**Who and why**
- The buyer is a rental firm that hires spraying drones to farms by the day.
- Units are folded, loaded, filled and washed by people new to them. Knocks and broken parts are routine, so repair must be quick and cheap.

**Product**
- An electric multirotor drone that sprays liquid crop products.

**Targets**
- 50 L tank; 50 kg payload.
- Mass ready to fly, with batteries and without liquid: 46 kg.
- Peak lift: 1,764 N in all, for gusts and climbing.
- Power: 12 kW, from a 48.1 V nominal supply that suits the firm's chargers.
- Six minutes of hover at full weight, with a fifth of the charge left.
- Spray flow: at least 18 L/min, with droplet size set from the ground.
- Rotor tips inside a 3.2 m square.
- Folded by hand without tools, to 1.25 m wide and 0.85 m high, for a pickup bed.

**Handling**
- Batteries change without tools; no pack over 8 kg.
- The spraying equipment comes off without tools for washing and repair.
- Filling openings at least 120 mm across.

**Environment**
- Outdoors, wet, with fertiliser and pesticide on every surface.
- Water protection to IPX6K.

**Volume and cost**
- 5,000 aircraft a year.
- Works cost at most 6,000 US dollars, with one set of batteries.

**Maker**
- A drone maker with its own assembly hall and test field. It buys from the usual trades: composites, machining, plastics and rubber moulding, casting, sheet metal, profiles, welding, circuit boards, motors and cells.

The designer's answer:

**What 96 kg in the air asks for**

Full, the aircraft should weigh 46 + 50 = 96 kg, or 942 N. The peak lift is 1,764 N, 1.87 times that. The structure is sized for the peak, the motors for long hovering, and the joints for wet chemicals and careless hands.

**Four large rotors**

Six rotors in a ring, with 77 mm between discs, fit a 3.2 m square only up to 1.04 m each, with 5.1 m² of disc. Four of 1.396 m (55 inch) give 6.1 m² and need about 9% less ideal power, with two fewer motors, controllers and arms. The cost aim settles it. The price is that a quadcopter cannot fly home on three rotors. So the flight controller must fence it in, clear of people; the margin has to be worked out.

The rotors stand 1,490 mm apart across and 1,473 along. The tips span 2.89 by 2.87 m, and neighbouring discs clear by 77 mm. Each rotor hovers at 235 N and peaks at 441 N.

**Arms that fold sideways**

Arms that hang down when folded would need over 600 mm below the hinge, and the arms stand only 580 mm above ground. Pull-off arms would add power plugs that hirers leave dirty. So the arms fold in their own plane about a 10 mm shoulder bolt, set 16 mm beside the tube's axis so that wires and hose pass it.

At the root the tube sees 441 N x 0.71 m = 313 N m. A 50 x 1.5 mm tube has a section modulus of 2,690 mm³, so the stress is 116 MPa. Aluminium 7075-T6 yields at about 500 MPa, but fatigue at the 28 mm cable holes, and in the cast hinge under 238 N m, has still to be worked out. Carbon tube would save about 0.85 kg over four arms; drawn aluminium wins on cost.

The hinge fork and knuckle are A380 die castings with bored sockets, bonded to the tubes. An over-centre lever presses the knuckle into the fork's trough with about 600 N, 81 mm from the bolt. That holds 49 N m against the motor's 30 N m peak reaction, if creep leaves the latch's pad at least 370 N, which is to be measured. A sprung catch guards the lever.

**Motors without gears**

I allow for growth to 103 kg, or 253 N a rotor. Through 1.53 m² that takes 2.1 kW ideal, and about 2.8 kW at a figure of merit of 0.75. At 1,650 rpm this is 16 N m. The bought motor parts give 17 N m continuously and 30 N m at peak, so no reducer is needed. The margin in hover is thin, and the rear motors have none: 58 mm of imbalance takes them to 16 x (1 + 58/737) = 17.3 N m. Even balanced, 16 of 17 N m rests on the guessed 0.75, so a full hover must show how hot they run.

Base and bell are die cast and turned where bearings, stator and magnets sit. Thrust goes through the shaft's head, a circlip and a bronze sleeve into the lower of two 6003 bearings, so no press fit carries it.

**Blades that a hirer can break**

Hand-laid carbon blades are stiffer but dear to replace. These are PA6-GF30, moulded in two shots because the solid root is 17 mm thick. Both shots loop round an aluminium sleeve. A blade pulls about 5.3 kN at 2,150 rpm (estimate); on the 20 x 17 mm sleeve that is 16 MPa. Each blade swings between two aluminium plates, so it folds and gives way to a knock.

**A frame of few profiles**

Two octagonal 6061 crossbeams, 70 x 90 x 2.5 mm, carry welded arm stubs. At the weld a rotor's peak thrust gives 265 N m of bending and 230 N m of twist, which combine to about 21 MPa. Welded 6061 yields at about 100 MPa, but fatigue governs a one-sided seam, and that sum is missing. Two side beams join the crossbeams, and the same extrusion die makes the rails that carry the tank.

**Tank, legs and pumps as one unit**

A tank fixed in the frame would take the whole aircraft to the wash bay. Here tank, legs and pumps form a module under the platform. Four toggle latches of 750 N hold it, against about 600 N when full: at peak lift each carries 600 x 1.75/4 + 200 N of preload = 460 N. One plug and two self-sealing hose couplings part with it.

The tank is rotationally moulded HDPE with a 3 mm wall. Blow moulding would need a dearer tool and could not readily form the 26 closed sockets for blind inserts. These keep every fixing screw out of the liquid. Two 140 mm fillers sit on the wings, and the outlet is in a sump at the lowest point.

**Flow and droplets**

Hydraulic nozzles tie droplet size to pressure, and clog. Spinning discs set it by speed. A 66 mm disc at 16,000 rpm has a rim speed of 55 m/s. Throwing 5 L/min at that speed takes 250 W, within the motor's 300 W; 11 L/min would take 560 W and 0.33 N m, against the motor's 0.15 N m. At full flow the disc therefore falls to about 7,000 rpm.

Diaphragm pumps have valves that dry up with residue. In a peristaltic pump the liquid touches only the tube and its fittings. At an estimated 19 mL a turn and 600 rpm, each of the two pumps gives 11 L/min.

**Two packs and the wiring**

One pack would weigh about 14 kg. Two packs of 13 cells and 20 Ah share the 250 A of a loaded hover, 125 A each. Tongues guide them into the bay and a tab clicks over each.

Two copper plates share out the current. AWG8 pairs run inside the arms, and AWG6 phase wires go on to the motors. Delivery hoses run through the rear arms. These AWG8 pairs have no fuse but the packs', because a blown branch fuse would drop the aircraft. But so would a short, with a fire besides, so each pair needs a slow fuse at its plate, which rides out the peaks but melts before the wire burns.

**What 5,000 a year pays for**

- Moulds serve covers, cases, clamps and pump parts, with draft and even walls. Threads inside the sealed cases are blind.
- Profiles are sawn and drilled in jigs, with screw ports drawn into their sections where useful.
- Flat metal parts are stamped. Moulded rubber parts are EPDM, for weather and washing.
- Bearings, cells, stators and magnet rings, pump and atomizer motors, radar, the module's latches, couplings and fasteners are bought.

**Building and mending it**

1. Inserts, rails, legs and pumps go onto the tank.
2. The platform is built with floor, nose and bay, then arms, motors and controllers, with most of the wiring.
3. The platform is latched onto the module.
4. Sprayers, delivery hoses, covers, batteries and propellers follow.

Four screws free a propeller; with its two lock nuts and the upper plate off, a blade lifts off its shoulder screw. A pump tube comes out after four cover screws, the delivery coupling and one clamp of the suction hose.

**Check against the brief**

- Tank 50 L: to be measured on the first tank; about 52 L inside by estimate, but some 2 L of that lie above the fillers' lower lips. Payload 50 kg: to be tested in flight.
- Mass 46 kg: missed. The parts and wiring add up to about 53 kg; aluminium arms and solid blades are part of it. Carbon tubes would save only 0.85 kg: will the firm accept 53 kg?
- Peak lift 1,764 N: missed by estimate, and to be tested. Damp nylon blades twist, and may give only about 1,430 N at 2,150 rpm. They need a stiffer nylon, carbon-filled and dearer, to be tried damp.
- Supply 48.1 V: met, 13 cells of 3.7 V. Power 12 kW: missed. Plain hover takes about that, but spraying while full may take 13.5 kW. Will the firm accept that as well?
- Six minutes: to be tested. 80% of 1,924 Wh at 13.5 kW gives 6.8 minutes.
- Flow 18 L/min: to be tested; 22 expected. Droplet size is set by disc speed, but droplets grow coarser above 5 L/min a disc. At 18 L/min the discs reach only about 8,800 rpm: is that fine enough for the firm, or must the motors give 0.27 N m?
- Tips inside 3.2 m: met, 2.89 m.
- Folded size: to be tested. The motors span about 1.05 m and the height is about 0.74 m, but the blades of neighbouring arms must be laid past each other by hand. Without tools: met, by levers at the arms and friction joints at stalks and blades.
- Batteries without tools: met. Pack under 8 kg: about 7 kg by estimate, to be weighed.
- Spraying equipment off without tools: missed in part. Tank and pumps are made to come off by hand, which is to be tested; the atomizers and their stalks stay screwed to the arms. They need locking hand levers at the pivots and self-sealing push-in couplings on the hoses.
- Fillers 120 mm: met, 136 mm at the mouth of the strainer basket.
- IPX6K and chemicals: to be tested, but first the bare copper plates, under a roof open fore and aft, need a sealed box.
- Volume: not shown. It means 20 aircraft a working day; how many moulds the slow tank needs must be reckoned.
- Cost: not costed; it must be added up against the 6,000 dollars. Four rotors, aluminium arms, moulded blades, the rotationally moulded tank and the shared die serve it.

Three more weak spots remain. With an arm folded the hose bends to about 25 mm, where 36 is usual; it needs a hose made for that bend, or it may split and leak pesticide. The centre of mass lies about 58 mm off the rotors' middle, so the tank must move forward, by as much as 58 x 103/50 = 119 mm when full. The front legs stand only about 40 mm ahead of it, so they and the terrain radar must make way; how far has to be worked out. The blades still need a whirl and fatigue test, before anyone stands near them turning.

I have yet to put any of this into the model that follows. Its release waits for the fence, the arm fuses, the hose, the balance, the motors' heat, the blades, the atomizers' levers and couplings, the fatigue sums, the copper plates' box, the cost, and the firm's answers on mass, power and droplets.

design.py (build123d, millimetres) builds the pieces and their assembly, and ends with product, the parts list, where each made piece names the folder of its shop programs. Its other words: bodies: what moves as one, the first standing still; joins: how the copies of a body hold; joints: a tree, each at 0 in the pose drawn; stops: copies that meet at the end of a range; loops: pins that close a linkage; cables: drawn only; order: each copy with the way it comes from, and how far; show: about six seconds of the product at work; limbs: a latch, tab or flap that bends as part of its piece; carries: the load of its use; yearly: how many are made in a year; spec: the ratings, loads, sizes and flows of such a product; drives: what moves each axis; tools: tool points with their payload; balances: it walks, flies, swims or balances; harnesses: wires and cables with their ends, holds and runs, cut to length. Part 1 of 5:

FILE: design.py
"""Folding crop-spraying quadcopter: 50 L tank, four 55 inch rotors, two peristaltic pumps, two rotary atomizers."""
import functools
import math
from contextlib import contextmanager

from build123d import *


# ---------------------------------------------------------------- sizes
DRAFT, CAST_DRAFT, WALL = 1, 2, 2.5  # mouldings, die castings; the mouldings' wall
PANEL, THIN_CAST, LIGHTENING_D = 2, 1.5, 25  # moulded and die-cast walls that only cover; holes that save weight
SHUT_OFF, ROOT_R = 3.5, 1  # lean of faces where a mould's steel shuts on steel; radius at the roots of ribs and flanges
PITCH = {3: 0.5, 4: 0.7, 5: 0.8, 6: 1, 8: 1.25}  # ISO 261 coarse
CLEAR = {3: 3.4, 4: 4.5, 5: 5.5, 6: 6.6}  # ISO 273 medium
PILOT = {2.9: 2.4, 4.2: 3.4}  # for thread-forming screws
FLUSH_NUT = {3: (5, 9, 4), 4: (6, 10, 4.5), 5: (7, 12, 5.5)}  # countersunk rivet nuts: hole, length, thread
EXTRUDED_PLAY, CLAMP_GAP, PRESS = 0.35, 0.5, 0.03  # at faces left as extruded; between the halves of a clamp; of pins in reamed holes

# Platform
ARM_Z, ARM_ANGLE, ARM_LENGTH = 580, 41, 795  # arms' height, heading from x, kink to rotor
KINK_X, BEAM_Y = 145, 215
BEAM_W, BEAM_H, BEAM_CORNER, BEAM_WALL, BEAM_END = 70, 90, 12, 2.5, 85
SIDE_X, SIDE_W, SIDE_H, SIDE_WALL, SIDE_LAND = 113, 30, 66, 1.5, 5.5  # the lands take threads
SIDE_PORTS = (18, 54)  # screw ports of the side beams' profile
CHANNEL_DEPTH, CHANNEL_R, CHANNEL_FLANGE = 20, 7, 2  # between its threads the profile is milled to a channel from its inner face
SIDE_CHANNELS, RAIL_CHANNELS = [(-118, -87), (-73, 73), (87, 118)], [(-150, 150)]
CABIN = BEAM_Y - BEAM_W / 2  # half the length between the crossbeams
ARM_WAY, NOSE_WAY, HOSE_WAY, WAY_D = (72, 17), (36, 6), (78, -17), 25  # cable ways in the crossbeams
LACING_T, LACING_Y, LACING_Z, LACING_TONGUES = 2, 152, 586, 12  # bars that the harnesses are tied to
ANTENNA_X, ANTENNA_SCREWS = 112, 36
LATCH_Y, LATCH_Z, BUFFER_Y = 110, 549, 158
DUCT_L, DUCT_W, DUCT_H, DUCT_SCREWS = 270, 26, 18, 160
FLOOR_W, FLOOR_L, FLOOR_RIB, FLOOR_SCREWS = 190, 430, 1.4, (150, 410)
FLOOR_WAYS = [(-75, 134), (0, 165), (75, 134)]  # hoses and payload lead
NOSE_W, NOSE_H, NOSE_L, NOSE_LIP, NOSE_PORTS = 110, 80, 150, 72, (100, 54)
RADAR_D, RADAR_L, RADAR_Y, RADAR_Z = 90, 180, -446, 560
HOOD = [(0, -470, -182, 104, 150), (16, -461, -184, 98, 146), (34, -405, -188, 88, 134), (47, -310, -196, 78, 108)]  # height, front, rear, widths there
HOOD_SCREWS = [(s * x, y) for s in (-1, 1) for x, y in ((66, -375), (79, -BEAM_Y))]
COVER = [(0, -177, 177, 204, 204), (14, -175, 175, 199, 199), (30, -171, 168, 184, 184), (42, -162, 150, 156, 156)]
COVER_SCREWS = (2 * SIDE_X, 250)

# Electronics
BOARD_T, BOARD_R, BOARD_HOLE = 1.6, 2, 3.2
VOLTS, BATTERY_AMPS, ARM_AMPS, PHASE_AMPS, PUMP_AMPS, ATOMIZER_AMPS = 48.1, 125, 60, 80, 3.7, 6.2  # hovering with a full tank
FC, FC_Y, DAMPER_D, DAMPER_H = (72, 104, 16), -318, 8, 8  # flight controller's lid: width, length, height; it floats on four gel dampers
ESC, ESC_AT = (80, 150, 22), -177  # speed controller's lid; its middle from the rotor
ESC_Z, ESC_WAY, ESC_STRAP, BOOT_D, BOOT_END = 30, 54, (66, 32), 28, -12
HUB, HUB_Y, HUB_POST = (120, 74, 16), -100, 7
SPRAY_HUB, SPRAY_HUB_Z = (104, 90, 24), 395
RADIO, RADIO_SCREWS, RADIO_PORTS = (70, 40, 18), (80, 24), (9, 26)  # video and data link; its M8 and SMA sockets
PORTS = {"M12": (13.4, 12, 24.5), "M8": (9.4, 8, 22), "SMA": (9.4, 6.3, 20)}  # sealed board sockets: barrel, thread, height
HUB_PORTS = {"supply": ("M12 power 4", -22, 14), "payload": ("M12 power 6", 22, 14), "controller": ("M8 5", 0, 22),
             "front left": ("M8 4", 26, -18), "front right": ("M8 4", -26, -18), "rear left": ("M8 4", 44, -3), "rear right": ("M8 4", -44, -3),
             "right": ("M8 3", -44, 17), "left": ("M8 3", 44, 17)}
FC_PORTS = {"hub": ("M8 5", 18, 24), "radar": ("M8 4", 0, 24), "terrain": ("M8 4", -18, 24), "radio": ("M8 4", 0, 4), "left": ("SMA", -25, 3), "right": ("SMA", 25, 3)}
FUSE, FUSE_Y, FUSE_EAR = (36, 14, 14), -34, 12
BUS, BUS_X, BUS_Y, BUS_RISE, BUS_T, BUS_ROOF = (78, 44), 47, 10, 14, 5, 31
BUS_REAR, BUS_FRONT, BUS_SCREWS = [(x, 13) for x in (-28.5, -9.5, 9.5, 28.5)], [(x, -13) for x in (-19, 0, 19)], [(-32, -6), (32, -6)]

# Arms
TUBE_D, TUBE_WALL, GLUE = 50, 1.5, 0.1
ROOT_FROM, ROOT_SCREWS, CUFF_SCREWS = 15, (30, 64), 76
FOLD_AT, FOLD_OFF = 255, 16  # the fold's bolt: from the kink, and beside the tube's axis
SHOULDER_BOLT, SHOULDER_THREAD, SPRING_H = 10, 13, 1  # ISO 7379 screws of folds and blades; the disc springs under their nuts, as set
SOCKET_D, FORK_BACK, FORK_SEAT, FORK_FACE, FORK_END = 58, -88, -44, -36, 92
CHEEK_IN, CHEEK_OUT, KNUCKLE_FACE, KNUCKLE_SEAT, KNUCKLE_END = 30.2, 37, 24, 34, 96
CLASP_X, CLASP_Z, CLASP_EAR, CLASP_W = 81, 41, 13, 8  # ears for links and lever
LEVER_PIN, LINK_T, LINK_PLAY, LATCH_PIN_L = (20, 37), 3, 0.3, 16  # the lever's pin lies 4 past centre
DOWEL_X, DOWEL_D, SPINDLE_L = 46, 10, 20
CUSHION_D, CUSHION_T, CUSHION_BACK, CUSHION_SQUEEZE = 16, 5, 2, 0.8  # the spindle's polyurethane pad springs the latch with 600 N
THUMB_Z, THUMB_T, THUMB_W, THUMB_END = 50, 4, 26, -40
LUG_Z, LUG_REACH, LEAF_X, LEAF_T, LEAF_W, TOOTH = 29, 31, -31.6, 1.5, 14, 2  # the safety catch snaps under a lug of the fork
MOUNT_L, DECK_Z, KEEL_Z, MOUNT_SIDE = 70, 41, -32, 29
MOTOR_SCREWS, KEEL_SCREWS, MOUNT_SCREWS, TIP_SCREWS = (54, 72), (40, 50), 30, 36
PHASE_AT, OUTLET_AT, OUTLET_D, TIE_AT, HOLDER_AT, HOLDER_SPAN = -62, -54, 24, -275, -83, 116
PHASE_WAY, LEAD_WAY, LEAD_GRIP = 22, 12, 3.4  # holes for grommets, and the wall that closes on a lead

# Rotor motor, from the underside of its base
MOTOR_D, STATOR_D, STATOR_BORE, STATOR_H, STATOR_Z, AIR_GAP = 150, 136, 104, 27, 15, 0.6
SLOTS, POLES, YOKE_BORE = 36, 42, 144
SHAFT_D, SHAFT_HEAD, BEARING_D, BEARING_W, BEARINGS_Z = 17, 22, 35, 10, (13, 36)  # bearing 6003
BASE_WEB_Z, BELL_Z, BELL_WEB_Z, BELL_TOP, PROP_Z, CIRCLIP_Z = 9, 46, 53, 55, 71, 9
FAN_SCREW_R, CAP_SCREW_R = 60, 26

# Propeller
PLATE_T, PROP_SCREWS, PIVOT_R, ROOT_T, ROOT_D, SHIM_T = 5, (28, 28), 48, 17, 47, 1
ROOT_FLAT, ROOT_END, ROOT_TAPER, ROOT_RAMP, HEEL_CUT = 16, 42, 15, 13, 0.3  # the root runs out into the shank; a flat on its heel for the gate
SHOT_WALL, SHOT_SKIN, ROOT_RIB = 4.5, 3, [(13, 3), (32, 1.2), (32, 4.2), (11, 8.4)]  # how the two shots mesh in the root
EYE_D, EYE_GROOVE, EYE_LEAD, BLADE_BUSH_L = 20, (19, 3), 0.5, 15  # the sleeve that is moulded into the root, and its bush
BLADE = [(14, 32, 0, 10), (30, 33, 1, 12.5), (48, 40, 3, 11), (95, 64, 16, 9), (155, 98, 19, 8), (235, 104, 15.5, 7.4), (350, 88, 12, 7.2),
         (480, 68, 9.5, 6.4), (590, 50, 8, 5), (650, 26, 7, 3)]  # from the pivot: chord, twist, thickness
BLADE_LAND, BLADE_STEP, INLAY_END, CAMBER, CONE = 1, 16, 610, 0.06, 2  # coned up, so that its own pull unloads the shank
BLADE_BLEND, CAMBER_SINK = (30, 140), 0.4  # where the oval shank becomes the aerofoil; the share of the arch that lies under the cone
INLAY_CHORD = [(0.15, 0.87), (0.025, 0.42)]  # from and to, in the shank and in the aerofoil

# Stalk and atomizer, from the stalk's pivot
STALK_PIVOT, STALK_LEAN, STALK_D, STALK_WALL, STALK_TOP, STALK_END, STALK_GAP = (-4, 0, -58), 15, 28, 1.2, 12, -225, 32
ATOMIZER_Z, ATOMIZER_D, FEED_R, ATOMIZER_SCREW_R, DISC_Z, DISC_D = -305, 66, 27.5, 27, -326, 66
ATOMIZER_MOTOR_D, ATOMIZER_MOTOR_L = 32, 68  # it keeps 16000 rpm up to 5 L/min, and 7000 at the pump's full 11

# Batteries and bay
BATTERY_X, BATTERY_Y, BATTERY_Z = 53, 361, 585  # middle of the cells, underside of the head
CELL_W, CELL_T, CELL_H, CELLS, CELL_PITCH = 79, 9.6, 212, 13, 10.6
SLEEVE, SLEEVE_H, SLEEVE_PORTS = (80, 138), 214, (88, 116)
HEAD, HEAD_Y, HEAD_H, LID_H, LID_SCREWS = (102, 192), -11, 25, 18, (84, 160)
BMS, BMS_Y, BMS_Z, BMS_SCREWS, PLUG_Y = (72, 150), -27, 15, (62, 96), -91
BAY_W, BAY_L, BAY_WALL, BAY_SCREW_X, BAY_SCREW_Z = 216, 197, 3, 119, (-12, 14)
HANDLE_SPAN, HANDLE_H = 92, 30
TONGUE_X, TONGUE_T, TONGUE_L, GUIDE_PLAY = 38, 2.5, 7, 0.25  # tongues on each pack run in grooves fore and aft
GUIDE_H, GUIDE_T, GUIDE_SCREW_X = 30, 3, 10
GUIDE_Z, GUIDE_SCREWS = BATTERY_Z - ARM_Z - GUIDE_H / 2, [(GUIDE_SCREW_X, -6), (GUIDE_SCREW_X, 6)]
GUIDES = [(s * BATTERY_X + out * TONGUE_X, out) for s in (-1, 1) for out in (-1, 1)]

# Spray module
RAIL_Z, RAIL_L, END_RAIL_WALL = 493, 380, 3
LEG_D, LEG_WALL, LEG_BEND, FOOT_FLOOR = 30, 1.5, 60, 8
CLAMP_L, CLAMP_T, CLAMP_SCREWS, REAR_CLAMP_X = 90, 18, (64, 42), 50
LEG_Y = RAIL_L / 2 + END_RAIL_WALL + CLAMP_T
FOOT, FRONT_APEX = Vector(255, -350, 14), Vector(95, -LEG_Y, RAIL_Z)
BAR_X, BAR_Z, BAR_JOINT_Y = 178, 215, -20
LOOP = [(5, LEG_Y, RAIL_Z), (150, LEG_Y, RAIL_Z), (285, 350, LEG_D / 2), (285, 135, LEG_D / 2), (BAR_X, 105, BAR_Z), (BAR_X, BAR_JOINT_Y + 1, BAR_Z)]
TANK_WALL, TANK_EDGE, TANK_BLEND, TANK_TOP, TANK_BOTTOM, TANK_FRONT, TANK_REAR = 3, 17, 6, 459, 70, -170, 125
WING_ROOT, WING_TIP, WING_SLOPE, SADDLE_H, SADDLE_SCREWS = 80, 470, 8, 22, 50
TANK_SCREW_Y, VENT_Y, VENT_D = (-70, 0, 70), -60, 12  # the vent lets the middle fill above the wings
NECK, NECK_LEAN, NECK_D, FILLER_D, CAP_D = (358, -5, 452), 12, 170, 140, 198
NECK_LEAD, RAMP_H, RAMP_Z, RAMP_ANGLES = 16, 5, -14.75, (15, 75)  # two-start thread in four ramps
NECK_PLAY = 3.6  # on the diameter: the neck shrinks freely, within 1%
SUMP_Z, SUMP_NECK_D, SUMP_NECK_L, SUMP_L, SUMP_D = 80, 60, 28, 56, 42  # the outlet neck runs on under the floor as a sump
SUMP_TAIL, SUMP_SCREWS, SUMP_HEEL = (11, -8), [(-44, 16), (44, 16)], (0, 41)
GASKET_T, GASKET_SET = 5, 3.4  # soft closed-cell EPDM sponge, free and squeezed
BRACKET_T, BRACKET_Z, BRACKET_SCREWS, SENSOR_Y, SENSOR_SCREWS = 2, 310, 110, 60, [(-25, 0), (25, 0)]

# Pump
PUMP_X, PUMP_OUT, PUMP_Z, GEARBOX_W, PUMP_FEET = 39, 80, 218, 46, (58, 120)
TRACK_D, PUMP_H, PUMP_NOSE, PUMP_WALL = 86, 43, 62, 3
HOSE_D, HOSE_BORE, ROLLERS, ROLLER_D, ROLLER_R, ROLLER_L = 19, 13, 4, 20, 28, 25.4  # the rollers squeeze both walls of the tube, 6, to 5
PORT_Y, PORT_Z, DRIVE_SQUARE, DELIVERY_D, DELIVERY_BORE = (TRACK_D - HOSE_D) / 2, 23, 8, 12, 8
PUMP_BEARING, PUMP_BEARING_W, PUMP_SEAT = 16, 5, 15.98  # bearing 688; its seat in the cover, which pulls off by hand for a new tube
PUMP_SCREWS = [(-35, -35), (-35, 35), (44, -49.5), (44, 49.5)]

UP, DOWN, PX, NX, PY, NY = (0, 0, 1), (0, 0, -1), (1, 0, 0), (-1, 0, 0), (0, 1, 0), (0, -1, 0)
SIDES = (-1, 1)


# ---------------------------------------------------------------- sketches and features
def sin(degrees):
    return math.sin(math.radians(degrees))


def cos(degrees):
    return math.cos(math.radians(degrees))


def tan(degrees):
    return math.tan(math.radians(degrees))


def corners(size, at=(0, 0)):
    return [(at[0] + i * size[0] / 2, at[1] + j * size[1] / 2) for i in SIDES for j in SIDES]


def around(radius, count, start=0):
    return [(radius * cos(start + 360 * k / count), radius * sin(start + 360 * k / count)) for k in range(count)]


def rect(w, h, r=0, *at):
    with BuildSketch() as sketch:
        with Locations(*(at or [(0, 0)])):
            RectangleRounded(w, h, r) if r else Rectangle(w, h)
    return sketch.sketch


def disc(d, *at):
    with BuildSketch() as sketch:
        with Locations(*(at or [(0, 0)])):
            Circle(d / 2)
    return sketch.sketch


def outline(points, r=0, inset=0):
    """A polygon, drawn in by inset, with its corners rounded."""
    area = sum(a[0] * b[1] - a[1] * b[0] for a, b in zip(points, [*points[1:], points[0]]))
    with BuildSketch() as sketch:
        Polygon(*(points if area > 0 else points[::-1]), align=None)
        if inset:
            offset(amount=-inset, kind=Kind.INTERSECTION)
        if r:
            fillet(sketch.vertices(), r)
    return sketch.sketch


def both_sides(points):
    return [*points, *[(-x, y) for x, y in reversed(points)]]


def octagon(w, h, c, r=0, inset=0):
    return outline(both_sides([(w / 2 - c, -h / 2), (w / 2, c - h / 2), (w / 2, h / 2 - c), (w / 2 - c, h / 2)]), r, inset)


def pad(sketch, z0, z1, draft=0, on=Plane.XY, mode=Mode.ADD):
    """Extrudes a sketch from z0 to z1 above a plane; with draft it narrows toward z1."""
    solid = extrude(sketch, abs(z1 - z0), dir=UP, taper=draft, mode=Mode.PRIVATE)
    add(on.location * Pos(0, 0, z0) * (solid if z1 > z0 else solid.mirror(Plane.XY)), mode=mode)


def pocket(sketch, z0, z1, draft=0, on=Plane.XY):
    pad(sketch, z0, z1, draft, on, Mode.SUBTRACT)


def basin(sketch, z0, z1, draft, r):
    """A pocket with all its inside corners rounded."""
    for face in sketch.faces():
        with BuildPart() as room:
            pad(face, z0, z1, draft)
            floor = room.faces().sort_by(Axis.Z)[-1 if z1 > z0 else 0]
            fillet(floor.edges(), r)
        add(room.part, mode=Mode.SUBTRACT)


def rounded(sketch, r):
    """A sketch with its corners rounded."""
    with BuildSketch() as blended:
        for face in sketch.faces():
            edges = face.outer_wire().order_edges()
            kinks = [b @ 0 for a, b in zip([edges[-1], *edges], edges) if (a % 1).get_angle(b % 0) > 1]
            add(face.fillet_2d(r, [face.vertices().sort_by_distance(at)[0] for at in kinks]))
    return blended.sketch


def roots(part, z):
    """The edges at which ribs and walls stand on the faces at a level."""
    level = [face for face in part.faces().filter_by(Plane.XY) if abs(face.center().Z - z) < 0.01]
    risen = [face for face in part.faces() if (face.center().Z - z) * level[0].normal_at().Z > 0.01]
    feet = {edge for face in risen for edge in face.edges()}
    return [edge for face in level for edge in face.edges() if edge in feet]


def parted(sketch, z0, parting, z1, draft, on=Plane.XY):
    """A pad with draft both ways from a parting."""
    pad(sketch, parting, z0, draft, on)
    pad(sketch, parting, z1, draft, on)


def window(sketch, z0, parting, z1, draft, on=Plane.XY):
    """An opening that narrows from both faces to a parting."""
    reach = max(parting - z0, z1 - parting)
    pocket(sketch, parting - reach, parting, draft, on)
    pocket(sketch, parting + reach, parting, draft, on)


def turned(profile, on=Plane.XY, mode=Mode.ADD):
    """Revolves (radius, height) points about a plane's normal."""
    add(on.location * revolve(Plane.XZ * outline(profile), Axis.Z, mode=Mode.PRIVATE), mode=mode)


def hole(at, along, d, depth, ream=False):
    return {"at": tuple(at), "along": tuple(along), "d": d, "depth": depth, "ream": ream}


def tapped(at, along, size, depth):
    return {"at": tuple(at), "along": tuple(along), "d": round(size - PITCH[size], 1), "depth": depth + 3 * PITCH[size], "tap": size, "tap_depth": depth}


def nut_hole(at, along, size):
    return {**hole(at, along, FLUSH_NUT[size][0], 4), "countersink": FLUSH_NUT[size][0] + 1, "nut": size}


def drill(holes):
    """Drilled holes with their 118 degree points; threads plain, at the major diameter."""
    tools = []
    for h in holes:
        r, depth = h["d"] / 2, h["depth"]
        mouth = [(r, h["tap_depth"]), (h["tap"] / 2, h["tap_depth"]), (h["tap"] / 2, -0.5)] if "tap" in h else [(r, -0.5)]
        if "countersink" in h:
            mouth = [(r, h["countersink"] / 2 - r), (h["countersink"] / 2 + 0.5, -0.5)]
        bit = revolve(Plane.XZ * outline([(0, -0.5), (0, depth + r / tan(59)), (r, depth), *mouth]), Axis.Z, mode=Mode.PRIVATE)
        tools.append(Plane(h["at"], z_dir=h["along"]).location * bit)
    add(tools, mode=Mode.SUBTRACT)


def frame(origin=(0, 0, 0), z=UP, x=None):
    return Plane(origin, x_dir=x, z_dir=z).location


def point(place, p=(0, 0, 0)):
    return (place * Pos(*p)).position


def way(place, v):
    return point(place, v) - place.position


def tube(d, wall, x0, x1, holes):
    """A sawn and drilled tube along x."""
    with BuildPart() as part:
        pad(disc(d) - disc(d - 2 * wall), x0, x1, on=Plane.YZ)
        drill(holes)
    return part.part


def bent_tube(points, d, wall, radius, holes):
    """Straights and bends through the corners of its centre line."""
    (start, *ahead), ring = map(Vector, points), disc(d) - disc(d - 2 * wall)
    with BuildPart() as part:
        for corner, following in zip(ahead, ahead[1:]):
            into, out = (corner - start).normalized(), (following - corner).normalized()
            angle, normal = into.get_angle(out), into.cross(out).normalized()
            tangent = radius * tan(angle / 2)
            mouth = Plane(corner - into * tangent, normal, into)
            pad(ring, -(mouth.origin - start).length, 0, on=mouth)
            revolve(mouth * ring, Axis(mouth.origin + normal.cross(into) * radius, normal), angle)
            start = corner + out * tangent
        pad(ring, 0, (following - start).length, on=Plane(start, normal, out))
        drill(holes)
    return part.part


def extrusion(section, x0, x1, holes):
    """A sawn and drilled profile along x."""
    with BuildPart() as part:
        pad(section, x0, x1, on=Plane.YZ)
        drill(holes)
    return part.part


# ---------------------------------------------------------------- platform
# A crossbeam lies along x; its ends bend toward +y, away from the cabin.
BEAM_INSIDE = BEAM_W / 2 - BEAM_WALL
BEAM_PORTS = [p for s in SIDES for p in corners(SIDE_PORTS, (s * SIDE_X, 0))]
SOCKET_SCREWS, SOCKET_WAY = [(-27, -22), (27, -22), (-27, -4), (27, -4)], (BATTERY_X - 8, -14)
CROSSBEAM_HOLES = [
    *[hole((x, -BEAM_W / 2, z), PY, CLEAR[5], 4) for x, z in BEAM_PORTS],
    *[hole((x, BEAM_W / 2, z), NY, 10, 4) for x, z in BEAM_PORTS],  # for the driver
    *[hole((s * ARM_WAY[0], -BEAM_W / 2, ARM_WAY[1]), PY, WAY_D, 4) for s in SIDES],
    *[hole((s * ANTENNA_X, 0, BEAM_H / 2), DOWN, 12, 4) for s in SIDES],
    *[nut_hole((x, y, BEAM_H / 2), DOWN, 3) for x, y in corners((2 * ANTENNA_X, ANTENNA_SCREWS))],
    *[nut_hole((s * FLOOR_SCREWS[0] / 2, FLOOR_SCREWS[1] / 2 - BEAM_Y, -BEAM_H / 2), UP, 4) for s in SIDES]]
FRONT_BEAM_HOLES = [
    *CROSSBEAM_HOLES,
    *[hole((x, BEAM_W / 2, z), NY, CLEAR[5], 4) for x, z in corners(NOSE_PORTS)],
    *[hole((x, -BEAM_W / 2, z), PY, 10, 4) for x, z in corners(NOSE_PORTS)],
    *[hole((s * NOSE_WAY[0], j * BEAM_W / 2, NOSE_WAY[1]), (0, -j, 0), WAY_D, 4) for s in SIDES for j in SIDES],
    *[nut_hole((x, y, BEAM_H / 2), DOWN, 3) for x, y in corners(RADIO_SCREWS)],
    *[nut_hole((x, 0, BEAM_H / 2), DOWN, 4) for x, y in HOOD_SCREWS if y == -BEAM_Y]]
REAR_BEAM_HOLES = [
    *CROSSBEAM_HOLES,
    *[hole((s * SOCKET_WAY[0], j * BEAM_W / 2, SOCKET_WAY[1]), (0, -j, 0), WAY_D, 4) for s in SIDES for j in SIDES],
    *[hole((s * HOSE_WAY[0], -BEAM_W / 2, HOSE_WAY[1]), PY, WAY_D, 4) for s in SIDES],
    *[nut_hole((s * BATTERY_X + x, BEAM_W / 2, z), NY, 4) for s in SIDES for x, z in SOCKET_SCREWS],
    *[nut_hole((x + out * GUIDE_SCREW_X, BEAM_W / 2, GUIDE_Z + z), NY, 4) for x, out in GUIDES for _, z in GUIDE_SCREWS],
    *[nut_hole((s * BAY_SCREW_X, BEAM_W / 2, z), NY, 5) for s in SIDES for z in BAY_SCREW_Z]]
BEAM_END_HOLES = [hole((x, 0, s * BEAM_H / 2), (0, 0, -s), CLEAR[5], 4) for x in ROOT_SCREWS for s in SIDES]


def beam_section():
    return octagon(BEAM_W, BEAM_H, BEAM_CORNER, 4) - octagon(BEAM_W, BEAM_H, BEAM_CORNER, 1.5, BEAM_WALL)


def crossbeam(holes):
    mitre = BEAM_W * tan(ARM_ANGLE / 2)
    with BuildPart() as beam:
        pad(beam_section(), -KINK_X - mitre, KINK_X + mitre, on=Plane.YZ)
        pad(outline(both_sides([(KINK_X + mitre, -BEAM_W), (KINK_X - mitre, BEAM_W)])), -BEAM_H, BEAM_H, mode=Mode.INTERSECT)
        drill(holes)
    return beam.part


def make_front_crossbeam():
    return crossbeam(FRONT_BEAM_HOLES)


def make_rear_crossbeam():
    return crossbeam(REAR_BEAM_HOLES)


def beam_end_section():
    return beam_section() + rect(3, 3, 0.8, *[(s * BEAM_W / 2, 0) for s in SIDES])  # a rib along each side


def make_beam_end():
    with BuildPart() as end:
        pad(beam_end_section(), -BEAM_W, BEAM_END, on=Plane.YZ)
        split(bisect_by=Plane((0, 0, 0), z_dir=(cos(ARM_ANGLE / 2), sin(ARM_ANGLE / 2), 0)))
        drill(BEAM_END_HOLES)
    return end.part


BACKING_L, BACKING_T = 38, 6
BACKING_HOLES = [hole((x, -BEAM_INSIDE, z), PY, CLEAR[5], BACKING_T + 1) for x, z in corners(SIDE_PORTS)]


def backing_section():
    """It nests in the crossbeam's corners, and leads the pull of a side beam's screws into the top and bottom walls"""
    bar = octagon(BEAM_W, BEAM_H - EXTRUDED_PLAY, BEAM_CORNER, 2, BEAM_WALL) & rect(2 * BACKING_T, BEAM_H - 16, 0, (-BEAM_INSIDE, 0))
    return bar - rect(8, SIDE_PORTS[1] - 18, 1.5, (BACKING_T + 2 - BEAM_INSIDE, 0))


def make_backing_plate():
    return extrusion(backing_section(), -BACKING_L / 2, BACKING_L / 2, BACKING_HOLES)


def side_section():
    """One die for the side beams and the module's rails."""
    boss_y, boss_z = SIDE_PORTS[0] / 2 - 4, SIDE_PORTS[1] / 2 - 4
    y, z, land = SIDE_W / 2 - SIDE_WALL, SIDE_H / 2 - SIDE_LAND, SIDE_LAND - SIDE_W / 2
    inner = [(boss_y, -z), (boss_y, -boss_z), (y, -boss_z), (y, boss_z), (boss_y, boss_z), (boss_y, z)]
    outer = [(-boss_y, z), (-boss_y, boss_z), (land, boss_z), (land, 18), (-y, 18), (-y, 8), (land, 8), (land, 2), (-y, 2), (-y, -17), (land, -17), (land, -boss_z), (-boss_y, -boss_z), (-boss_y, -z)]
    with BuildSketch() as section:
        RectangleRounded(SIDE_W, SIDE_H, 3)
        add(outline(inner + outer, 0.6), mode=Mode.SUBTRACT)
        add(disc(4.2, *corners(SIDE_PORTS)), mode=Mode.SUBTRACT)
    return section.sketch


def port_threads(half):
    return [tapped((s * half, y, z), (-s, 0, 0), 5, 14) for s in SIDES for y, z in corners(SIDE_PORTS)]


# Side beams and rails lie along x, with their outer face toward -y.
LATCH_HOLES, CATCH_REACH, CATCH_BACK, CATCH_PITCH = (11, 36), 25, 9.5, 14  # toggle latch 75 x 25 and its catch plate
SIDE_BEAM_HOLES = [
    *port_threads(CABIN),
    *[tapped((s * LATCH_Y, -SIDE_W / 2, LATCH_Z + up - ARM_Z), PY, 4, 7) for s in SIDES for up in LATCH_HOLES],
    *[tapped((s * COVER_SCREWS[1] / 2, 0, SIDE_H / 2), DOWN, 4, 9) for s in SIDES],
    *[tapped((s * DUCT_SCREWS / 2, 0, -SIDE_H / 2), UP, 4, 9) for s in SIDES],
    *[hole((s * LACING_Y + j * LACING_TONGUES / 2, SIDE_W / 2, LACING_Z + LACING_T / 2 - ARM_Z), NY, 5, 3) for s in SIDES for j in SIDES],
    *[hole((s * BUFFER_Y, 0, -SIDE_H / 2), UP, 9.5, 8) for s in SIDES]]  # the buffers' screw heads locate the module


def side_member(half, channels, holes):
    with BuildPart() as member:
        pad(side_section(), -half, half, on=Plane.YZ)
        for x0, x1 in channels:
            pocket(rect(x1 - x0, SIDE_H - 2 * CHANNEL_FLANGE, CHANNEL_R, ((x0 + x1) / 2, 0)), -SIDE_W / 2, CHANNEL_DEPTH - SIDE_W / 2, on=Plane.XZ)
        drill(holes)
    return member.part


def make_side_beam():
    return side_member(CABIN, SIDE_CHANNELS, SIDE_BEAM_HOLES)


LINK_TIE_X, COAX_TIE_X = 27, 44


def lacing_blank():
    """Its tongues are trapped in the side beams; each tie has two slots."""
    span, ties = 2 * SIDE_X - SIDE_W - 0.2, [(0, 9), *[(s * x, apart) for s in SIDES for x, apart in ((LINK_TIE_X, 8), (COAX_TIE_X, 7), (ARM_WAY[0], 14))]]
    bar = rect(span, 22, 2) + rect(span + 12, 4.4, 1, *[(0, s * LACING_TONGUES / 2) for s in SIDES])
    return bar - rect(3, 6, 1.2, *[(x + s * apart / 2, 0) for x, apart in ties for s in SIDES])


def make_lacing_bar():
    with BuildPart() as bar:
        pad(lacing_blank(), 0, LACING_T)
    return bar.part


DUCT_HOLES = [*[hole((s * DUCT_SCREWS / 2, 0, 0), DOWN, CLEAR[4], 3) for s in SIDES], *[hole((s * DUCT_SCREWS / 2, 0, -DUCT_H), UP, 9, 3) for s in SIDES]]


def duct_section():
    return rect(DUCT_W, DUCT_H, 2.5, (0, -DUCT_H / 2)) - rect(DUCT_W + 4, DUCT_H - 3, 1, (3.5, -DUCT_H / 2)) - rect(6, 2 * DUCT_H, 0, (DUCT_W / 2, -DUCT_H / 2))


def make_wiring_duct():
    return extrusion(duct_section(), -DUCT_L / 2, DUCT_L / 2, DUCT_HOLES)


def bosses(places, z0, z1, screw=2.9):
    """Bosses for thread-forming screws, cored down to the wall that they stand on."""
    pad(disc(2.2 * screw + abs(z1 - z0) * 2 * tan(DRAFT), *places), z0, z1, DRAFT)
    pocket(disc(PILOT[screw], *places), z1, z0, 0.5)


HUB_FEET, SPRAY_HUB_FEET = ([(s * (size[0] / 2 + 8), 0) for s in SIDES] for size in (HUB, SPRAY_HUB))
BUS_COVER_SCREWS = [(0, -16), (0, 16)]


def make_cabin_floor():
    with BuildPart() as floor:
        pad(rect(FLOOR_W, FLOOR_L, 10), 0, -PANEL, DRAFT)
        pad(rect(FLOOR_W - 20, FLOOR_RIB, 0, *[(0, y) for y in (-165, -47, 60, 105)]), 0, 6, DRAFT)
        pad(rect(FLOOR_RIB, 2 * CABIN - 4, 0, *[(s * (FLOOR_W / 2 - 3), 0) for s in SIDES]), 0, 7, DRAFT)  # these carry it from beam to beam
        bosses([(s * BUS_X + x, BUS_Y + y) for s in SIDES for x, y in BUS_SCREWS], 0, BUS_RISE, 4.2)
        pad(rect(2.6, BUS[1] + 4, 1, (0, BUS_Y)), 0, BUS_ROOF - 0.5, 0.7)  # barrier between plus and minus
        bosses([(x, BUS_Y + y) for x, y in BUS_COVER_SCREWS], 0, BUS_ROOF, 4.2)
        bosses([*[(x, HUB_Y + y) for x, y in HUB_FEET], (0, FUSE_Y + FUSE_EAR)], 0, HUB_POST)
        fillet(roots(floor.part, 0), FLOOR_RIB / 2)
        pocket(disc(CLEAR[4] + 1, *corners(FLOOR_SCREWS)), -PANEL, 0)
        pocket(disc(26, *FLOOR_WAYS), -PANEL, 0, DRAFT)
    return floor.part


def make_bus_cover():
    """A roof over both bus plates; the cables leave fore and aft"""
    span = 2 * BUS_X + BUS[0] + 8
    with BuildPart() as roof:
        pad(rect(span + 2 * ROOT_R, BUS[1] + 8, 3), 0, 2, DRAFT)
        pad(rect(2, BUS[1], 0.6, *[(s * (span / 2 - 1.5), 0) for s in SIDES]), 0, BUS_RISE - BUS_ROOF, DRAFT)
        fillet(roots(roof.part, 0), ROOT_R)
        pocket(disc(CLEAR[4], *BUS_COVER_SCREWS), 2, 0)
    return roof.part


def case_screws(size):
    """The screws in the ears at both ends of an electronics case."""
    return corners((size[0] - 24, size[1] + 9))


def board_size(size):
    return size[0] - 10, size[1] - 10


def board_screws(size):
    return corners((size[0] - 9, size[1] - 9))


# The nose frame lies along x from the crossbeam forward, on the arms' level.
NOSE_FLOOR, NOSE_FROM = BEAM_H / 2 - NOSE_H, -BEAM_Y - BEAM_W / 2
FC_FEET, TERRAIN_SCREWS, TERRAIN_FLANGE, TERRAIN_WAY_X, TERRAIN_WAY_D = corners((FC[0] + 9, 60)), 66, 4, 41.5, 8
RADAR_SCREWS = [hole((NOSE_L - 8, s * NOSE_W / 2, z), (0, -s, 0), CLEAR[4], 4) for s in SIDES for z in (-15, 12)]
NOSE_HOLES = [
    *[tapped((0, y, z), PX, 5, 20) for y, z in corners(NOSE_PORTS)], *RADAR_SCREWS,
    *[tapped((NOSE_FROM - y, x, BEAM_H / 2), DOWN, 4, 7) for x, y in HOOD_SCREWS if y != -BEAM_Y],
    *[tapped((NOSE_FROM - FC_Y + y, x, NOSE_FLOOR), UP, 3, 4.5) for x, y in FC_FEET],
    *[tapped((NOSE_FROM - FC_Y + s * TERRAIN_SCREWS / 2, 0, NOSE_FLOOR), UP, 4, 6) for s in SIDES],
    hole((NOSE_FROM - FC_Y, TERRAIN_WAY_X, NOSE_FLOOR), UP, TERRAIN_WAY_D, 3.5)]


def nose_section():
    side, top = NOSE_W / 2, BEAM_H / 2
    with BuildSketch() as section:
        add(outline([*both_sides([(side, NOSE_FLOOR), (side, top - SIDE_LAND), (NOSE_LIP, top - SIDE_LAND), (NOSE_LIP, top), (side - 2, top), (side - 2, NOSE_FLOOR + 3)])], 1))
        add(rect(8.5, 8, 2, *corners((NOSE_PORTS[0] + 0.5, NOSE_PORTS[1]))))
        add(rect(10, 4, 1, (0, NOSE_FLOOR + 2.5)))  # land for the terrain radar's screws
        add(disc(4.2, *corners(NOSE_PORTS)), mode=Mode.SUBTRACT)
    return section.sketch


def make_nose_frame():
    return extrusion(nose_section(), 0, NOSE_L, NOSE_HOLES)


def crown(rows, inset=0):
    """A cover's body, lofted through level outlines; with inset, the room under its skin."""
    levels = []
    for k, (z, front, rear, front_w, rear_w) in enumerate(rows):
        plan = outline(both_sides([(front_w / 2, front), (rear_w / 2, rear)]), 24 - inset, inset * (1 if k < 2 else 0.7))
        levels.append(Pos(0, 0, z - inset * (1 if k else 0.4)) * plan)
    body = loft(levels, mode=Mode.PRIVATE)
    return body.fillet(inset / 2, body.faces().sort_by(Axis.Z)[-1].edges()) if inset else body


def cover_skin(rows, screws, slots=None):
    with BuildPart() as skin:
        add(crown(rows))
        pad(rect(24, 14, 3, *[(x - math.copysign(6, x), y) for x, y in screws]), 0, WALL, DRAFT)  # screw tabs
        pocket(disc(CLEAR[4], *screws), WALL, 0)
        if slots:
            pocket(slots, rows[-1][0] + 1, 4, DRAFT)
    return skin.part


def cover(rows, screws, slots=None):
    with BuildPart() as shell:
        add(cover_skin(rows, screws, slots))
        add(crown(rows, PANEL), mode=Mode.SUBTRACT)
    return shell.part


NOSE_HOOD = (HOOD, HOOD_SCREWS, rect(5.5, 26, 2.5, *[(9 * k, -432) for k in range(-3, 4)]))  # air for the flight controller
CABIN_COVER = (COVER, corners(COVER_SCREWS))


def make_nose_hood():
    return cover(*NOSE_HOOD)


def make_cabin_cover():
    return cover(*CABIN_COVER)


# ---------------------------------------------------------------- electronics cases
# Each lid shuts on a sponge gasket and breathes through a membrane; sockets stand in grommets, and wires pass boots or a gland
CASE_FLOOR, CASE_RISE, GAP_PAD_T = 3, 2, 2.5  # base's thickness; the board's height above it; the thermal pad that is squeezed between
CASE_WALL, SEAL_T, SEAL_SET, BREATHER_HOLE, GROMMET_WALL = 2, 2, 1.3, 2.5, 1.5  # the gasket, free and squeezed
PIP_D, PIP_H, STRAP_BOSS_H = 5.5, 3.5, 8.5  # bosses under the cast floors keep the threads inside the gasket blind
BREATHERS = {"ESC": (0, -42), "Flight controller": (12.5, 11), "Hub": (0, -15), "Spray hub": (0, 20)}


def case_ears(size):
    return rect(size[0] - 14, size[1] + 18, 5)


def case_rim(size):
    return rect(size[0] + 2, size[1] + 2, 8)


def port_hole(kind):
    return int(PORTS[kind.split()[0]][0]) + 2 * GROMMET_WALL


def case_lid(name, size, draft, fins=(), ports=(), wall=CASE_WALL):
    """A cup with a screw flange at each end; fins are (x, y, length). Without fins it is a moulding, and rounded outside too."""
    w, l, h = size
    with BuildPart() as skin:
        pad(rect(w, l, 7), 0, h, draft)
        pad(case_ears(size), 0, WALL, draft)
        if not fins:
            fillet(skin.edges().group_by(Axis.Z)[-1], 1.5 * wall)
            fillet(roots(skin.part, WALL), ROOT_R)
    add(skin.part)
    basin(rect(w - 2 * wall, l - 2 * wall, 7 - wall), 0, h - wall, draft, ROOT_R)
    for x, y, length in fins:
        pad(rect(2.6, length, 1.1, (x, y)), h, h + 8, 3.5)
    pocket(disc(BREATHER_HOLE, BREATHERS[name]) + [disc(port_hole(kind), (x, y)) for kind, x, y in ports], h, h - wall)
    pocket(disc(CLEAR[3], *case_screws(size)), WALL, 0)


def case_base(size, draft):
    pad(case_rim(size), CASE_FLOOR, 0, draft)
    pad(case_ears(size), CASE_FLOOR, 0, draft)
    pad(disc(6.4, *case_screws(size)), CASE_FLOOR, CASE_FLOOR + SEAL_SET, draft)  # the lid stops on these
    pad(disc(7.5, *board_screws(board_size(size))), CASE_FLOOR, CASE_FLOOR + CASE_RISE, draft)


def cast_base(size):
    case_base(size, CAST_DRAFT)
    pad(disc(PIP_D, *board_screws(board_size(size))), 0, -PIP_H, CAST_DRAFT)


def case_threads(size):
    return [*[tapped((x, y, CASE_FLOOR + SEAL_SET), DOWN, 3, 6) for x, y in case_screws(size)],
            *[tapped((x, y, CASE_FLOOR + CASE_RISE), DOWN, 3, 5.2) for x, y in board_screws(board_size(size))]]


def case_gasket_blank(size):
    return case_rim(size) - rect(size[0] - 7, size[1] - 7, 3.5)


def case_gasket(size):
    with BuildPart() as gasket:
        pad(case_gasket_blank(size), 0, SEAL_T)
    return gasket.part


def make_flight_controller_gasket():
    return case_gasket(FC)


def make_esc_gasket():
    return case_gasket(ESC)


def make_hub_gasket():
    return case_gasket(HUB)


def make_spray_hub_gasket():
    return case_gasket(SPRAY_HUB)


FC_BASE_HOLES = [*case_threads(FC), *[hole((x, y, CASE_FLOOR), DOWN, CLEAR[3], CASE_FLOOR + 1) for x, y in FC_FEET]]


def make_flight_controller_base(raw=False):
    with BuildPart() as base:
        cast_base(FC)
        fillet(roots(base.part, 0), ROOT_R)
        pad(rect(FC[0] + 9 + DAMPER_D, 10, 3, *{(0, y) for _, y in FC_FEET}), CASE_FLOOR, 0, 4)
        if not raw:
            drill(FC_BASE_HOLES)
    return base.part


def make_flight_controller_lid():
    with BuildPart() as lid:
        case_lid("Flight controller", FC, 2.5, [(7 * k, y, length) for k in range(-4, 5) for y, length in ((-27, 40), (41, 12))], FC_PORTS.values())
    return lid.part


ESC_BASE_HOLES = [*case_threads(ESC), *[tapped((x, y, -STRAP_BOSS_H), UP, 4, 7.5) for x, y in corners(ESC_STRAP)]]


def make_esc_base(raw=False):
    """Its y lies along the arm; two saddles sit on the tube."""
    with BuildPart() as base:
        cast_base(ESC)
        pad(disc(9, *corners(ESC_STRAP)), 0, -STRAP_BOSS_H, CAST_DRAFT)
        fillet(roots(base.part, 0), ROOT_R)
        pad(rect(36, 4.5, 1.5, (0, -32), (0, 32)), 0, -10, 3)
        pocket(disc(TUBE_D, (0, -ESC_Z)), -40, 40, on=Plane.XZ)
        pad(disc(6.6), 0, -8, 4)  # peg in the tube
        pocket(disc(BOOT_D + 0.2, (0, -ESC_WAY), (0, ESC_WAY)), 0, CASE_FLOOR, CAST_DRAFT)
        if not raw:
            drill(ESC_BASE_HOLES)
    return base.part


def make_esc_boot():
    """It lines the way from the board into the tube. After soldering it is filled with polyurethane, which is not drawn"""
    r, top = BOOT_D / 2, CASE_FLOOR + CASE_RISE + 0.3
    with BuildPart() as boot:
        turned([(r - 1.8, BOOT_END), (r - 0.5, BOOT_END), (r, BOOT_END + 1), (r + 0.15, CASE_FLOOR), (r + 1.8, CASE_FLOOR), (r + 1.7, top), (r - 1.6, top)])
    return boot.part


LENS_Y, LENS_D = -60, 10
ESC_POWER_PADS, ESC_PHASE_PADS = [(s * 5.5, -ESC_WAY) for s in SIDES], [(x, ESC_WAY + y) for x, y in around(6.2, 3, 150)]
LAMP_AT = (12, LENS_Y - 3)


def make_esc_lid():
    with BuildPart() as lid:
        case_lid("ESC", ESC, 2.5, [(8 * k + 4, 17, 102) for k in range(-4, 4)], wall=THIN_CAST)
        pocket(disc(LENS_D, LAMP_AT), ESC[2], ESC[2] - THIN_CAST)
    return lid.part


def make_arm_lamp_lens():
    with BuildPart() as lens:
        pad(rect(56, 20, 5), 0, WALL, 10)
        pad(disc(LENS_D - 0.2, (LAMP_AT[0], LAMP_AT[1] - LENS_Y)), 0, -1.5, DRAFT)
    return lens.part


def esc_thermal_pad_blank():
    return rect(52, 56, 2)


def make_esc_thermal_pad():
    with BuildPart() as gap_pad:
        pad(esc_thermal_pad_blank(), 0, GAP_PAD_T)
    return gap_pad.part


def moulded_base(size):
    places = [*case_screws(size), *board_screws(board_size(size))]
    case_base(size, DRAFT)
    pad(rect(size[0] + 32, 16, 7), CASE_FLOOR, 0, DRAFT)
    pad(disc(6.5, *places), 0, -5.5, DRAFT)
    pocket(disc(PILOT[2.9] + 0.1, *places), CASE_FLOOR + CASE_RISE, -4, 0.5)


def make_hub_tray():
    with BuildPart() as tray:
        moulded_base(HUB)
        pocket(disc(CLEAR[3], *HUB_FEET), CASE_FLOOR, 0)
    return tray.part


def make_hub_lid():
    with BuildPart() as lid:
        case_lid("Hub", HUB, DRAFT, ports=HUB_PORTS.values())
    return lid.part


SPRAY_HUB_LIFT = 6  # its plate stands off the tank on two feet


def make_spray_hub_base():
    with BuildPart() as base:
        moulded_base(SPRAY_HUB)
        pad(disc(11, *SPRAY_HUB_FEET), 0, -SPRAY_HUB_LIFT, DRAFT)
        pocket(disc(CLEAR[5] + 0.2, *SPRAY_HUB_FEET), -SPRAY_HUB_LIFT, CASE_FLOOR, 0.5)
    return base.part


def spray_hub_mouth(grow=0, foot=-1):
    return outline(both_sides([(34 + grow - 0.15 * z, z) for z in (foot, 13 + grow)]))


def make_spray_hub_lid():
    with BuildPart() as lid:
        case_lid("Spray hub", SPRAY_HUB, DRAFT)
        pocket(spray_hub_mouth(), SPRAY_HUB[1] / 4, SPRAY_HUB[1], on=Plane.XZ)  # the cables enter from below
    return lid.part


POWER_HOLE, PHASE_HOLE, POST_HOLE, CONTACT_HOLE = 4.3, 5.2, 7, 3.5
PAYLOAD_PLUG_X, PUMP_PLUG_X, LEVEL_PLUG_X, PLUGS_Y, PEG_Y = -6, 25, 10, -14, -9.3  # Micro-Fit headers have a peg
GLAND_L, GLAND_Z = 10, 6
GLAND_WAYS = {"payload": (PAYLOAD_PLUG_X, 6.7), "right": (PUMP_PLUG_X, 5.7), "left": (-PUMP_PLUG_X, 5.7), "level": (LEVEL_PLUG_X, 3.9)}  # place and size of each cable


def make_cable_gland():
    """The lid's mouth wedges it onto the gasket and round the cables; z = 0 is the inside of the lid's wall."""
    with BuildPart() as gland:
        pad(spray_hub_mouth(2), 0, -2, DRAFT)
        pad(spray_hub_mouth(0.3), 0, GLAND_L - 4, 0.5)
        pad(rect(2 * PUMP_PLUG_X + 11, 10.5, 2, (0, GLAND_Z)), GLAND_L - 4, GLAND_L, DRAFT)
        for x, d in GLAND_WAYS.values():
            pocket(disc(d, (x, GLAND_Z)), -2, GLAND_L)
    return gland.part


def bare_board(size, screws, *holes):
    with BuildPart() as board:
        pad(rect(*size, BOARD_R), 0, BOARD_T)
        for openings in (disc(BOARD_HOLE, *screws), *holes):
            pocket(openings, 0, BOARD_T)
    return board.part


ESC_SPRAY_PADS, SPRAY_HOLE, M12_PINS, M12_HOLE = [(3.4 * k, 7.5 - ESC_WAY) for k in (-1, 0, 1)], 1.5, 3.6, 1.6

def make_esc_board():
    return bare_board(board_size(ESC), board_screws(board_size(ESC)), disc(POWER_HOLE, *ESC_POWER_PADS), disc(PHASE_HOLE, *ESC_PHASE_PADS), disc(SPRAY_HOLE, *ESC_SPRAY_PADS))


def make_flight_controller_board():
    return bare_board(board_size(FC), board_screws(board_size(FC)))


def make_hub_board():
    pins = [Pos(*HUB_PORTS[name][1:]) * disc(M12_HOLE, *around(M12_PINS, count, 90)) for name, count in (("supply", 4), ("payload", 6))]
    return bare_board(board_size(HUB), board_screws(board_size(HUB)), *pins)


def make_spray_hub_board():
    return bare_board(board_size(SPRAY_HUB), board_screws(board_size(SPRAY_HUB)), disc(3, *[(x, PEG_Y) for x in (PAYLOAD_PLUG_X, -PUMP_PLUG_X, PUMP_PLUG_X)]))


def make_bms_board():
    return bare_board(BMS, corners(BMS_SCREWS), disc(POST_HOLE, *BMS_POSTS), disc(CONTACT_HOLE, *BMS_CONTACTS))


BUS_HOLES = [*[tapped((x, y, BUS_T), DOWN, 5, BUS_T + 2) for x, y in BUS_REAR + BUS_FRONT], *[hole((x, y, BUS_T), DOWN, CLEAR[4], BUS_T + 1) for x, y in BUS_SCREWS]]


def bus_blank():
    return rect(*BUS, 4)


def make_bus_plate():
    with BuildPart() as plate:
        pad(bus_blank(), 0, BUS_T)
        drill(BUS_HOLES)
    return plate.part


# ---------------------------------------------------------------- battery bay and batteries
# The bay's z points aft from the rear crossbeam and its y up from the arms' level.
BAY_SHELF, BAY_BARB = BATTERY_Z - ARM_Z, BATTERY_Z - ARM_Z + HEAD_H + LID_H + 0.2
BAY_NOTCH = [(105, 50), (100, 26), (18, 24), (16, 60), (12, 64)]  # aft, up; ahead of it stands a horn that steers the pack in
BAY_LOWER_EDGE, BAY_UPPER_EDGE = [(-1, -96), (30, -93), (150, -63), (BAY_L + 8, -59.5)], [(BAY_L + 8, 48), *BAY_NOTCH, (-1, 64.3)]
BAY_HANDLE_Z, BAY_TAB_X, BAY_TAB_W, BAY_TAB_ROOT, BAY_DRAFT = 30, 76, 26, 7, 0.7
SLEEVE_FRONT, SLEEVE_REAR = (BATTERY_Y - BEAM_Y - BEAM_W / 2 + s * (SLEEVE[1] / 2 + 2) for s in SIDES)
RATING_PLATE, RATING_T, RATING_AT, RATING_SCREWS = (42, 56), 0.8, [(-64, -24), (64, -24)], (33, 47)
WEAR_PLATE, WEAR_T, WEAR_AT, WEAR_SCREWS = (38, 38), 2.5, (40, 3), (28, 28)


def bay_wall(side):
    """The inside of a side wall at its wear plate; z points into the bay."""
    aft, up = WEAR_AT
    return frame((side * (BAY_W / 2 - aft * tan(BAY_DRAFT)), up, aft), (-side * cos(BAY_DRAFT), 0, -sin(BAY_DRAFT)), PY)


BAY_HOLES = [hole(point(bay_wall(s), (x, y, -BAY_WALL)), way(bay_wall(s), UP), CLEAR[3], BAY_WALL + 1) for s in SIDES for x, y in corners(WEAR_SCREWS)]
WEAR_HOLES = [tapped((x, y, 0), UP, 3, WEAR_T + 1) for x, y in corners(WEAR_SCREWS)]


def bay_plan(inset):
    half = BAY_W / 2 + BAY_WALL - inset
    with BuildSketch() as plan:
        add(outline(both_sides([(half - aft * tan(BAY_DRAFT), aft) for aft in (-inset, BAY_L + BAY_WALL - inset)])))
        fillet(plan.vertices().group_by(Axis.Y)[-1], 8 - inset)
    return plan.sketch


def guide_groove(at, height, z0, face):
    """Two cheeks, with a lead-in at both ends, stand on z0 and take the tongue of a sleeve whose face lies at that height."""
    sense, half = math.copysign(1, face - z0), height / 2
    tip = face - sense * 1.5
    gap = TONGUE_T / 2 + GUIDE_PLAY - (abs(tip - z0) - TONGUE_L) * tan(0.5)
    for s in SIDES:
        cheek = [(2, -half), (0, 5 - half), (0, half - 5), (2, half), (GUIDE_T + 0.4, half), (GUIDE_T + 0.4, -half)]
        pad(Pos(*at) * outline([(s * (gap + x), y) for x, y in cheek]), z0, tip, 0.5)
    pad(Pos(*at) * rect(2 * gap + GUIDE_T, 2.4, 0, (0, 9 - half), (0, half - 9)), z0, face - sense * (TONGUE_L + GUIDE_PLAY), 0.5)


def make_battery_guide():
    """The pack's head rests on its cheeks, so that the contacts carry no weight."""
    with BuildPart() as guide:
        pad(rect(21.4, GUIDE_H + 1, 1, (4.1, 0)), 0, GUIDE_T, DRAFT)
        guide_groove((0, 0), GUIDE_H, GUIDE_T, SLEEVE_FRONT)
        pocket(disc(CLEAR[4], *GUIDE_SCREWS), GUIDE_T, 0)
    return guide.part


def rating_plate_blank():
    return rect(*RATING_PLATE, 3) - disc(CLEAR[3], *corners(RATING_SCREWS))


def make_rating_plate():
    with BuildPart() as plate:
        pad(rating_plate_blank(), 0, RATING_T)
    return plate.part


def wear_plate_blank():
    return rect(*WEAR_PLATE, 4)


def make_wear_plate():
    with BuildPart() as plate:
        pad(wear_plate_blank(), 0, WEAR_T)
        drill(WEAR_HOLES)
    return plate.part


def make_battery_bay(raw=False):
    back = BAY_L + BAY_WALL
    with BuildPart() as bay:
        pad(bay_plan(0), -100, 100, on=Plane.XZ)
        pad(outline(BAY_LOWER_EDGE + BAY_UPPER_EDGE), -BAY_W, BAY_W, on=Plane.ZY, mode=Mode.INTERSECT)
        pad(rect(2 * BAY_SCREW_X + 16, 54, 4, (0, -5)), 0, 4, DRAFT)  # flanges
        fillet(roots(bay.part, 4), BAY_WALL / 2)
        pocket(bay_plan(BAY_WALL), -100, 100, on=Plane.XZ)
        pad(rect(2 * TONGUE_X - 20, 3, 0, *[(s * BATTERY_X, BAY_SHELF - 1.5) for s in SIDES]), BAY_L, BAY_L - 10, 0.5)  # shelves under the batteries' heads
        pad(rect(3, 100, 0, (0, -6)), BAY_L, BAY_L - 16, DRAFT)  # divider
        pad(rect(2, 24, 0, *[(s * x, BAY_SHELF - 14) for s in SIDES for x in (36, 68)]), BAY_L, BAY_L - 9, DRAFT)
        for x, _ in GUIDES:
            guide_groove((x, BAY_SHELF - GUIDE_H), 2 * GUIDE_H, BAY_L, SLEEVE_REAR)
        pocket(rect(HANDLE_SPAN - 16, 100, 4, (0, -6)), back, back - 0.8, 30)  # panel behind the handle
        fillet([edge for edge in roots(bay.part, BAY_L) if edge.length < BAY_W / 2], ROOT_R)
        rating_screws = [p for at in RATING_AT for p in corners(RATING_SCREWS, at)]
        pad(disc(6.6, *rating_screws), BAY_L, BAY_L - 4, DRAFT)
        pocket(disc(PILOT[2.9], *rating_screws), back, BAY_L - 4, 0.5)
        for s in SIDES:  # click latches
            x = s * BAY_TAB_X
            pocket(rect(3, 60, 1.4, *[(x + j * (BAY_TAB_W + 3) / 2, BAY_TAB_ROOT + 30) for j in SIDES]), BAY_L, back)
            pocket(rect(BAY_TAB_W + 3, 42 - BAY_TAB_ROOT, 0, (x, 22 + BAY_TAB_ROOT / 2)), back, BAY_L + WALL, 10)
            barb = [(BAY_L, 44), (BAY_L, BAY_BARB), (BAY_L - 4.5, BAY_BARB + 0.1), (BAY_L - 4.5, BAY_BARB + 1), (BAY_L, BAY_BARB + 7), (BAY_L, BAY_BARB + 16), (back, BAY_BARB + 16), (back, 44)]
            pad(outline(barb), -x - BAY_TAB_W / 2, -x + BAY_TAB_W / 2, on=Plane.ZY)
        pocket(disc(CLEAR[5], *[(s * BAY_SCREW_X, z) for s in SIDES for z in BAY_SCREW_Z]), 4, 0)
        pocket(disc(CLEAR[4], *[(s * HANDLE_SPAN / 2, BAY_HANDLE_Z) for s in SIDES]), back, BAY_L)
        for s in SIDES:  # countersinks
            turned([(0, 0), (4.6, 0), (2.2, 2.4), (0, 2.4)], Plane((s * HANDLE_SPAN / 2, BAY_HANDLE_Z, BAY_L)), Mode.SUBTRACT)
        if not raw:
            drill(BAY_HOLES)
    return bay.part


def handle_pins(reach=0):
    """The screws' pilot holes in the handle's feet."""
    with BuildPart() as pins:
        for s in SIDES:
            turned([(0, -1 - reach), (PILOT[4.2] / 2 + 0.05, -1 - reach), (PILOT[4.2] / 2 + 0.05, -0.5), (PILOT[4.2] / 2 - 0.1, 14.2), (0, 14.2)], Plane((s * HANDLE_SPAN / 2, 0, 0), z_dir=PY))
    return pins.part


def make_handle():
    """An arch of I section; its feet stand on y = 0."""
    half = HANDLE_SPAN / 2
    arch = both_sides([(half - 7, -3), (half + 7, -3), (half + 7, 16), (half - 6, HANDLE_H)])
    arch = [*arch, (7 - half, 13), (13 - half, HANDLE_H - 9), (half - 13, HANDLE_H - 9), (half - 7, 13)]
    with BuildPart() as handle:
        parted(outline(arch, 3), -9, 0, 9, DRAFT)
        for s in SIDES:
            basin(rounded(outline(arch, 0, WALL) & rect(2 * HANDLE_SPAN, 29, 0, (0, HANDLE_H)), 1.5), s * 9, s * 1.5, DRAFT, WALL / 2)
            basin(rect(9, 10, 1.5, (-half, 7.5), (half, 7.5)), s * 9, s * 4.3, DRAFT, WALL / 2)
        pocket(outline([(0, 0), (0.08, 9), (-5, 9), (-5, -9), (0.08, -9)]), -HANDLE_SPAN, HANDLE_SPAN, on=Plane.YZ)
        add(handle_pins(), mode=Mode.SUBTRACT)
    return handle.part


SLEEVE_HOLES = [tapped((x, y, z), along, 4, 10) for y, z in corners(SLEEVE_PORTS) for x, along in ((0, PX), (SLEEVE_H, NX))]


def sleeve_section():
    """Finned, so that the cells cool in the rotors' wash and in the charging bath."""
    with BuildSketch() as section:
        RectangleRounded(SLEEVE[0] + 4, SLEEVE[1] + 4, 3)
        add(rect(SLEEVE[0] + 13, 2, 0.8, *[(0, 14 * k) for k in range(-3, 4)]))
        add(rect(SLEEVE_PORTS[0] + 8, 8, 3, *[(0, s * SLEEVE_PORTS[1] / 2) for s in SIDES]))
        add(rect(TONGUE_T, SLEEVE[1] + 4 + 2 * TONGUE_L, 1, *[(s * TONGUE_X, 0) for s in SIDES]))
        RectangleRounded(*SLEEVE, 1, mode=Mode.SUBTRACT)
        add(disc(3.3, *corners(SLEEVE_PORTS)), mode=Mode.SUBTRACT)
    return section.sketch


def make_battery_sleeve():
    return extrusion(sleeve_section(), 0, SLEEVE_H, SLEEVE_HOLES)


def make_battery_foot():
    w, l = SLEEVE[0] + 20, SLEEVE[1] + 6
    with BuildPart() as foot:
        pad(rect(w, l, 5), 0, WALL, DRAFT)
        pad(rect(w - 6, 2, 0.8, *[(0, y) for y in (-68, -34, 0, 34, 68)]), WALL, 9, DRAFT)  # ribs to stand on
        pocket(disc(CLEAR[4], *corners(SLEEVE_PORTS)), WALL, 0)
    return foot.part


PLUG, TERMINALS, BALANCE_Y = (56, 16), [(-18, -50), (18, 34)], 60  # the cells' plus and minus leads, and their balance leads
HEAD_WALL, HEAD_DRAFT, PEDESTAL, PEDESTAL_AT, PAD_PEGS = 2, 2.5, (34, 44), (18, -30), [(-11, -17), (11, 17)]
HEAD_HOLES = [*[tapped((x, y, HEAD_H), DOWN, 4, 9) for x, y in corners(LID_SCREWS, (0, HEAD_Y))], *[tapped((x, y, BMS_Z), DOWN, 3, 7.5) for x, y in corners(BMS_SCREWS, (0, BMS_Y))]]
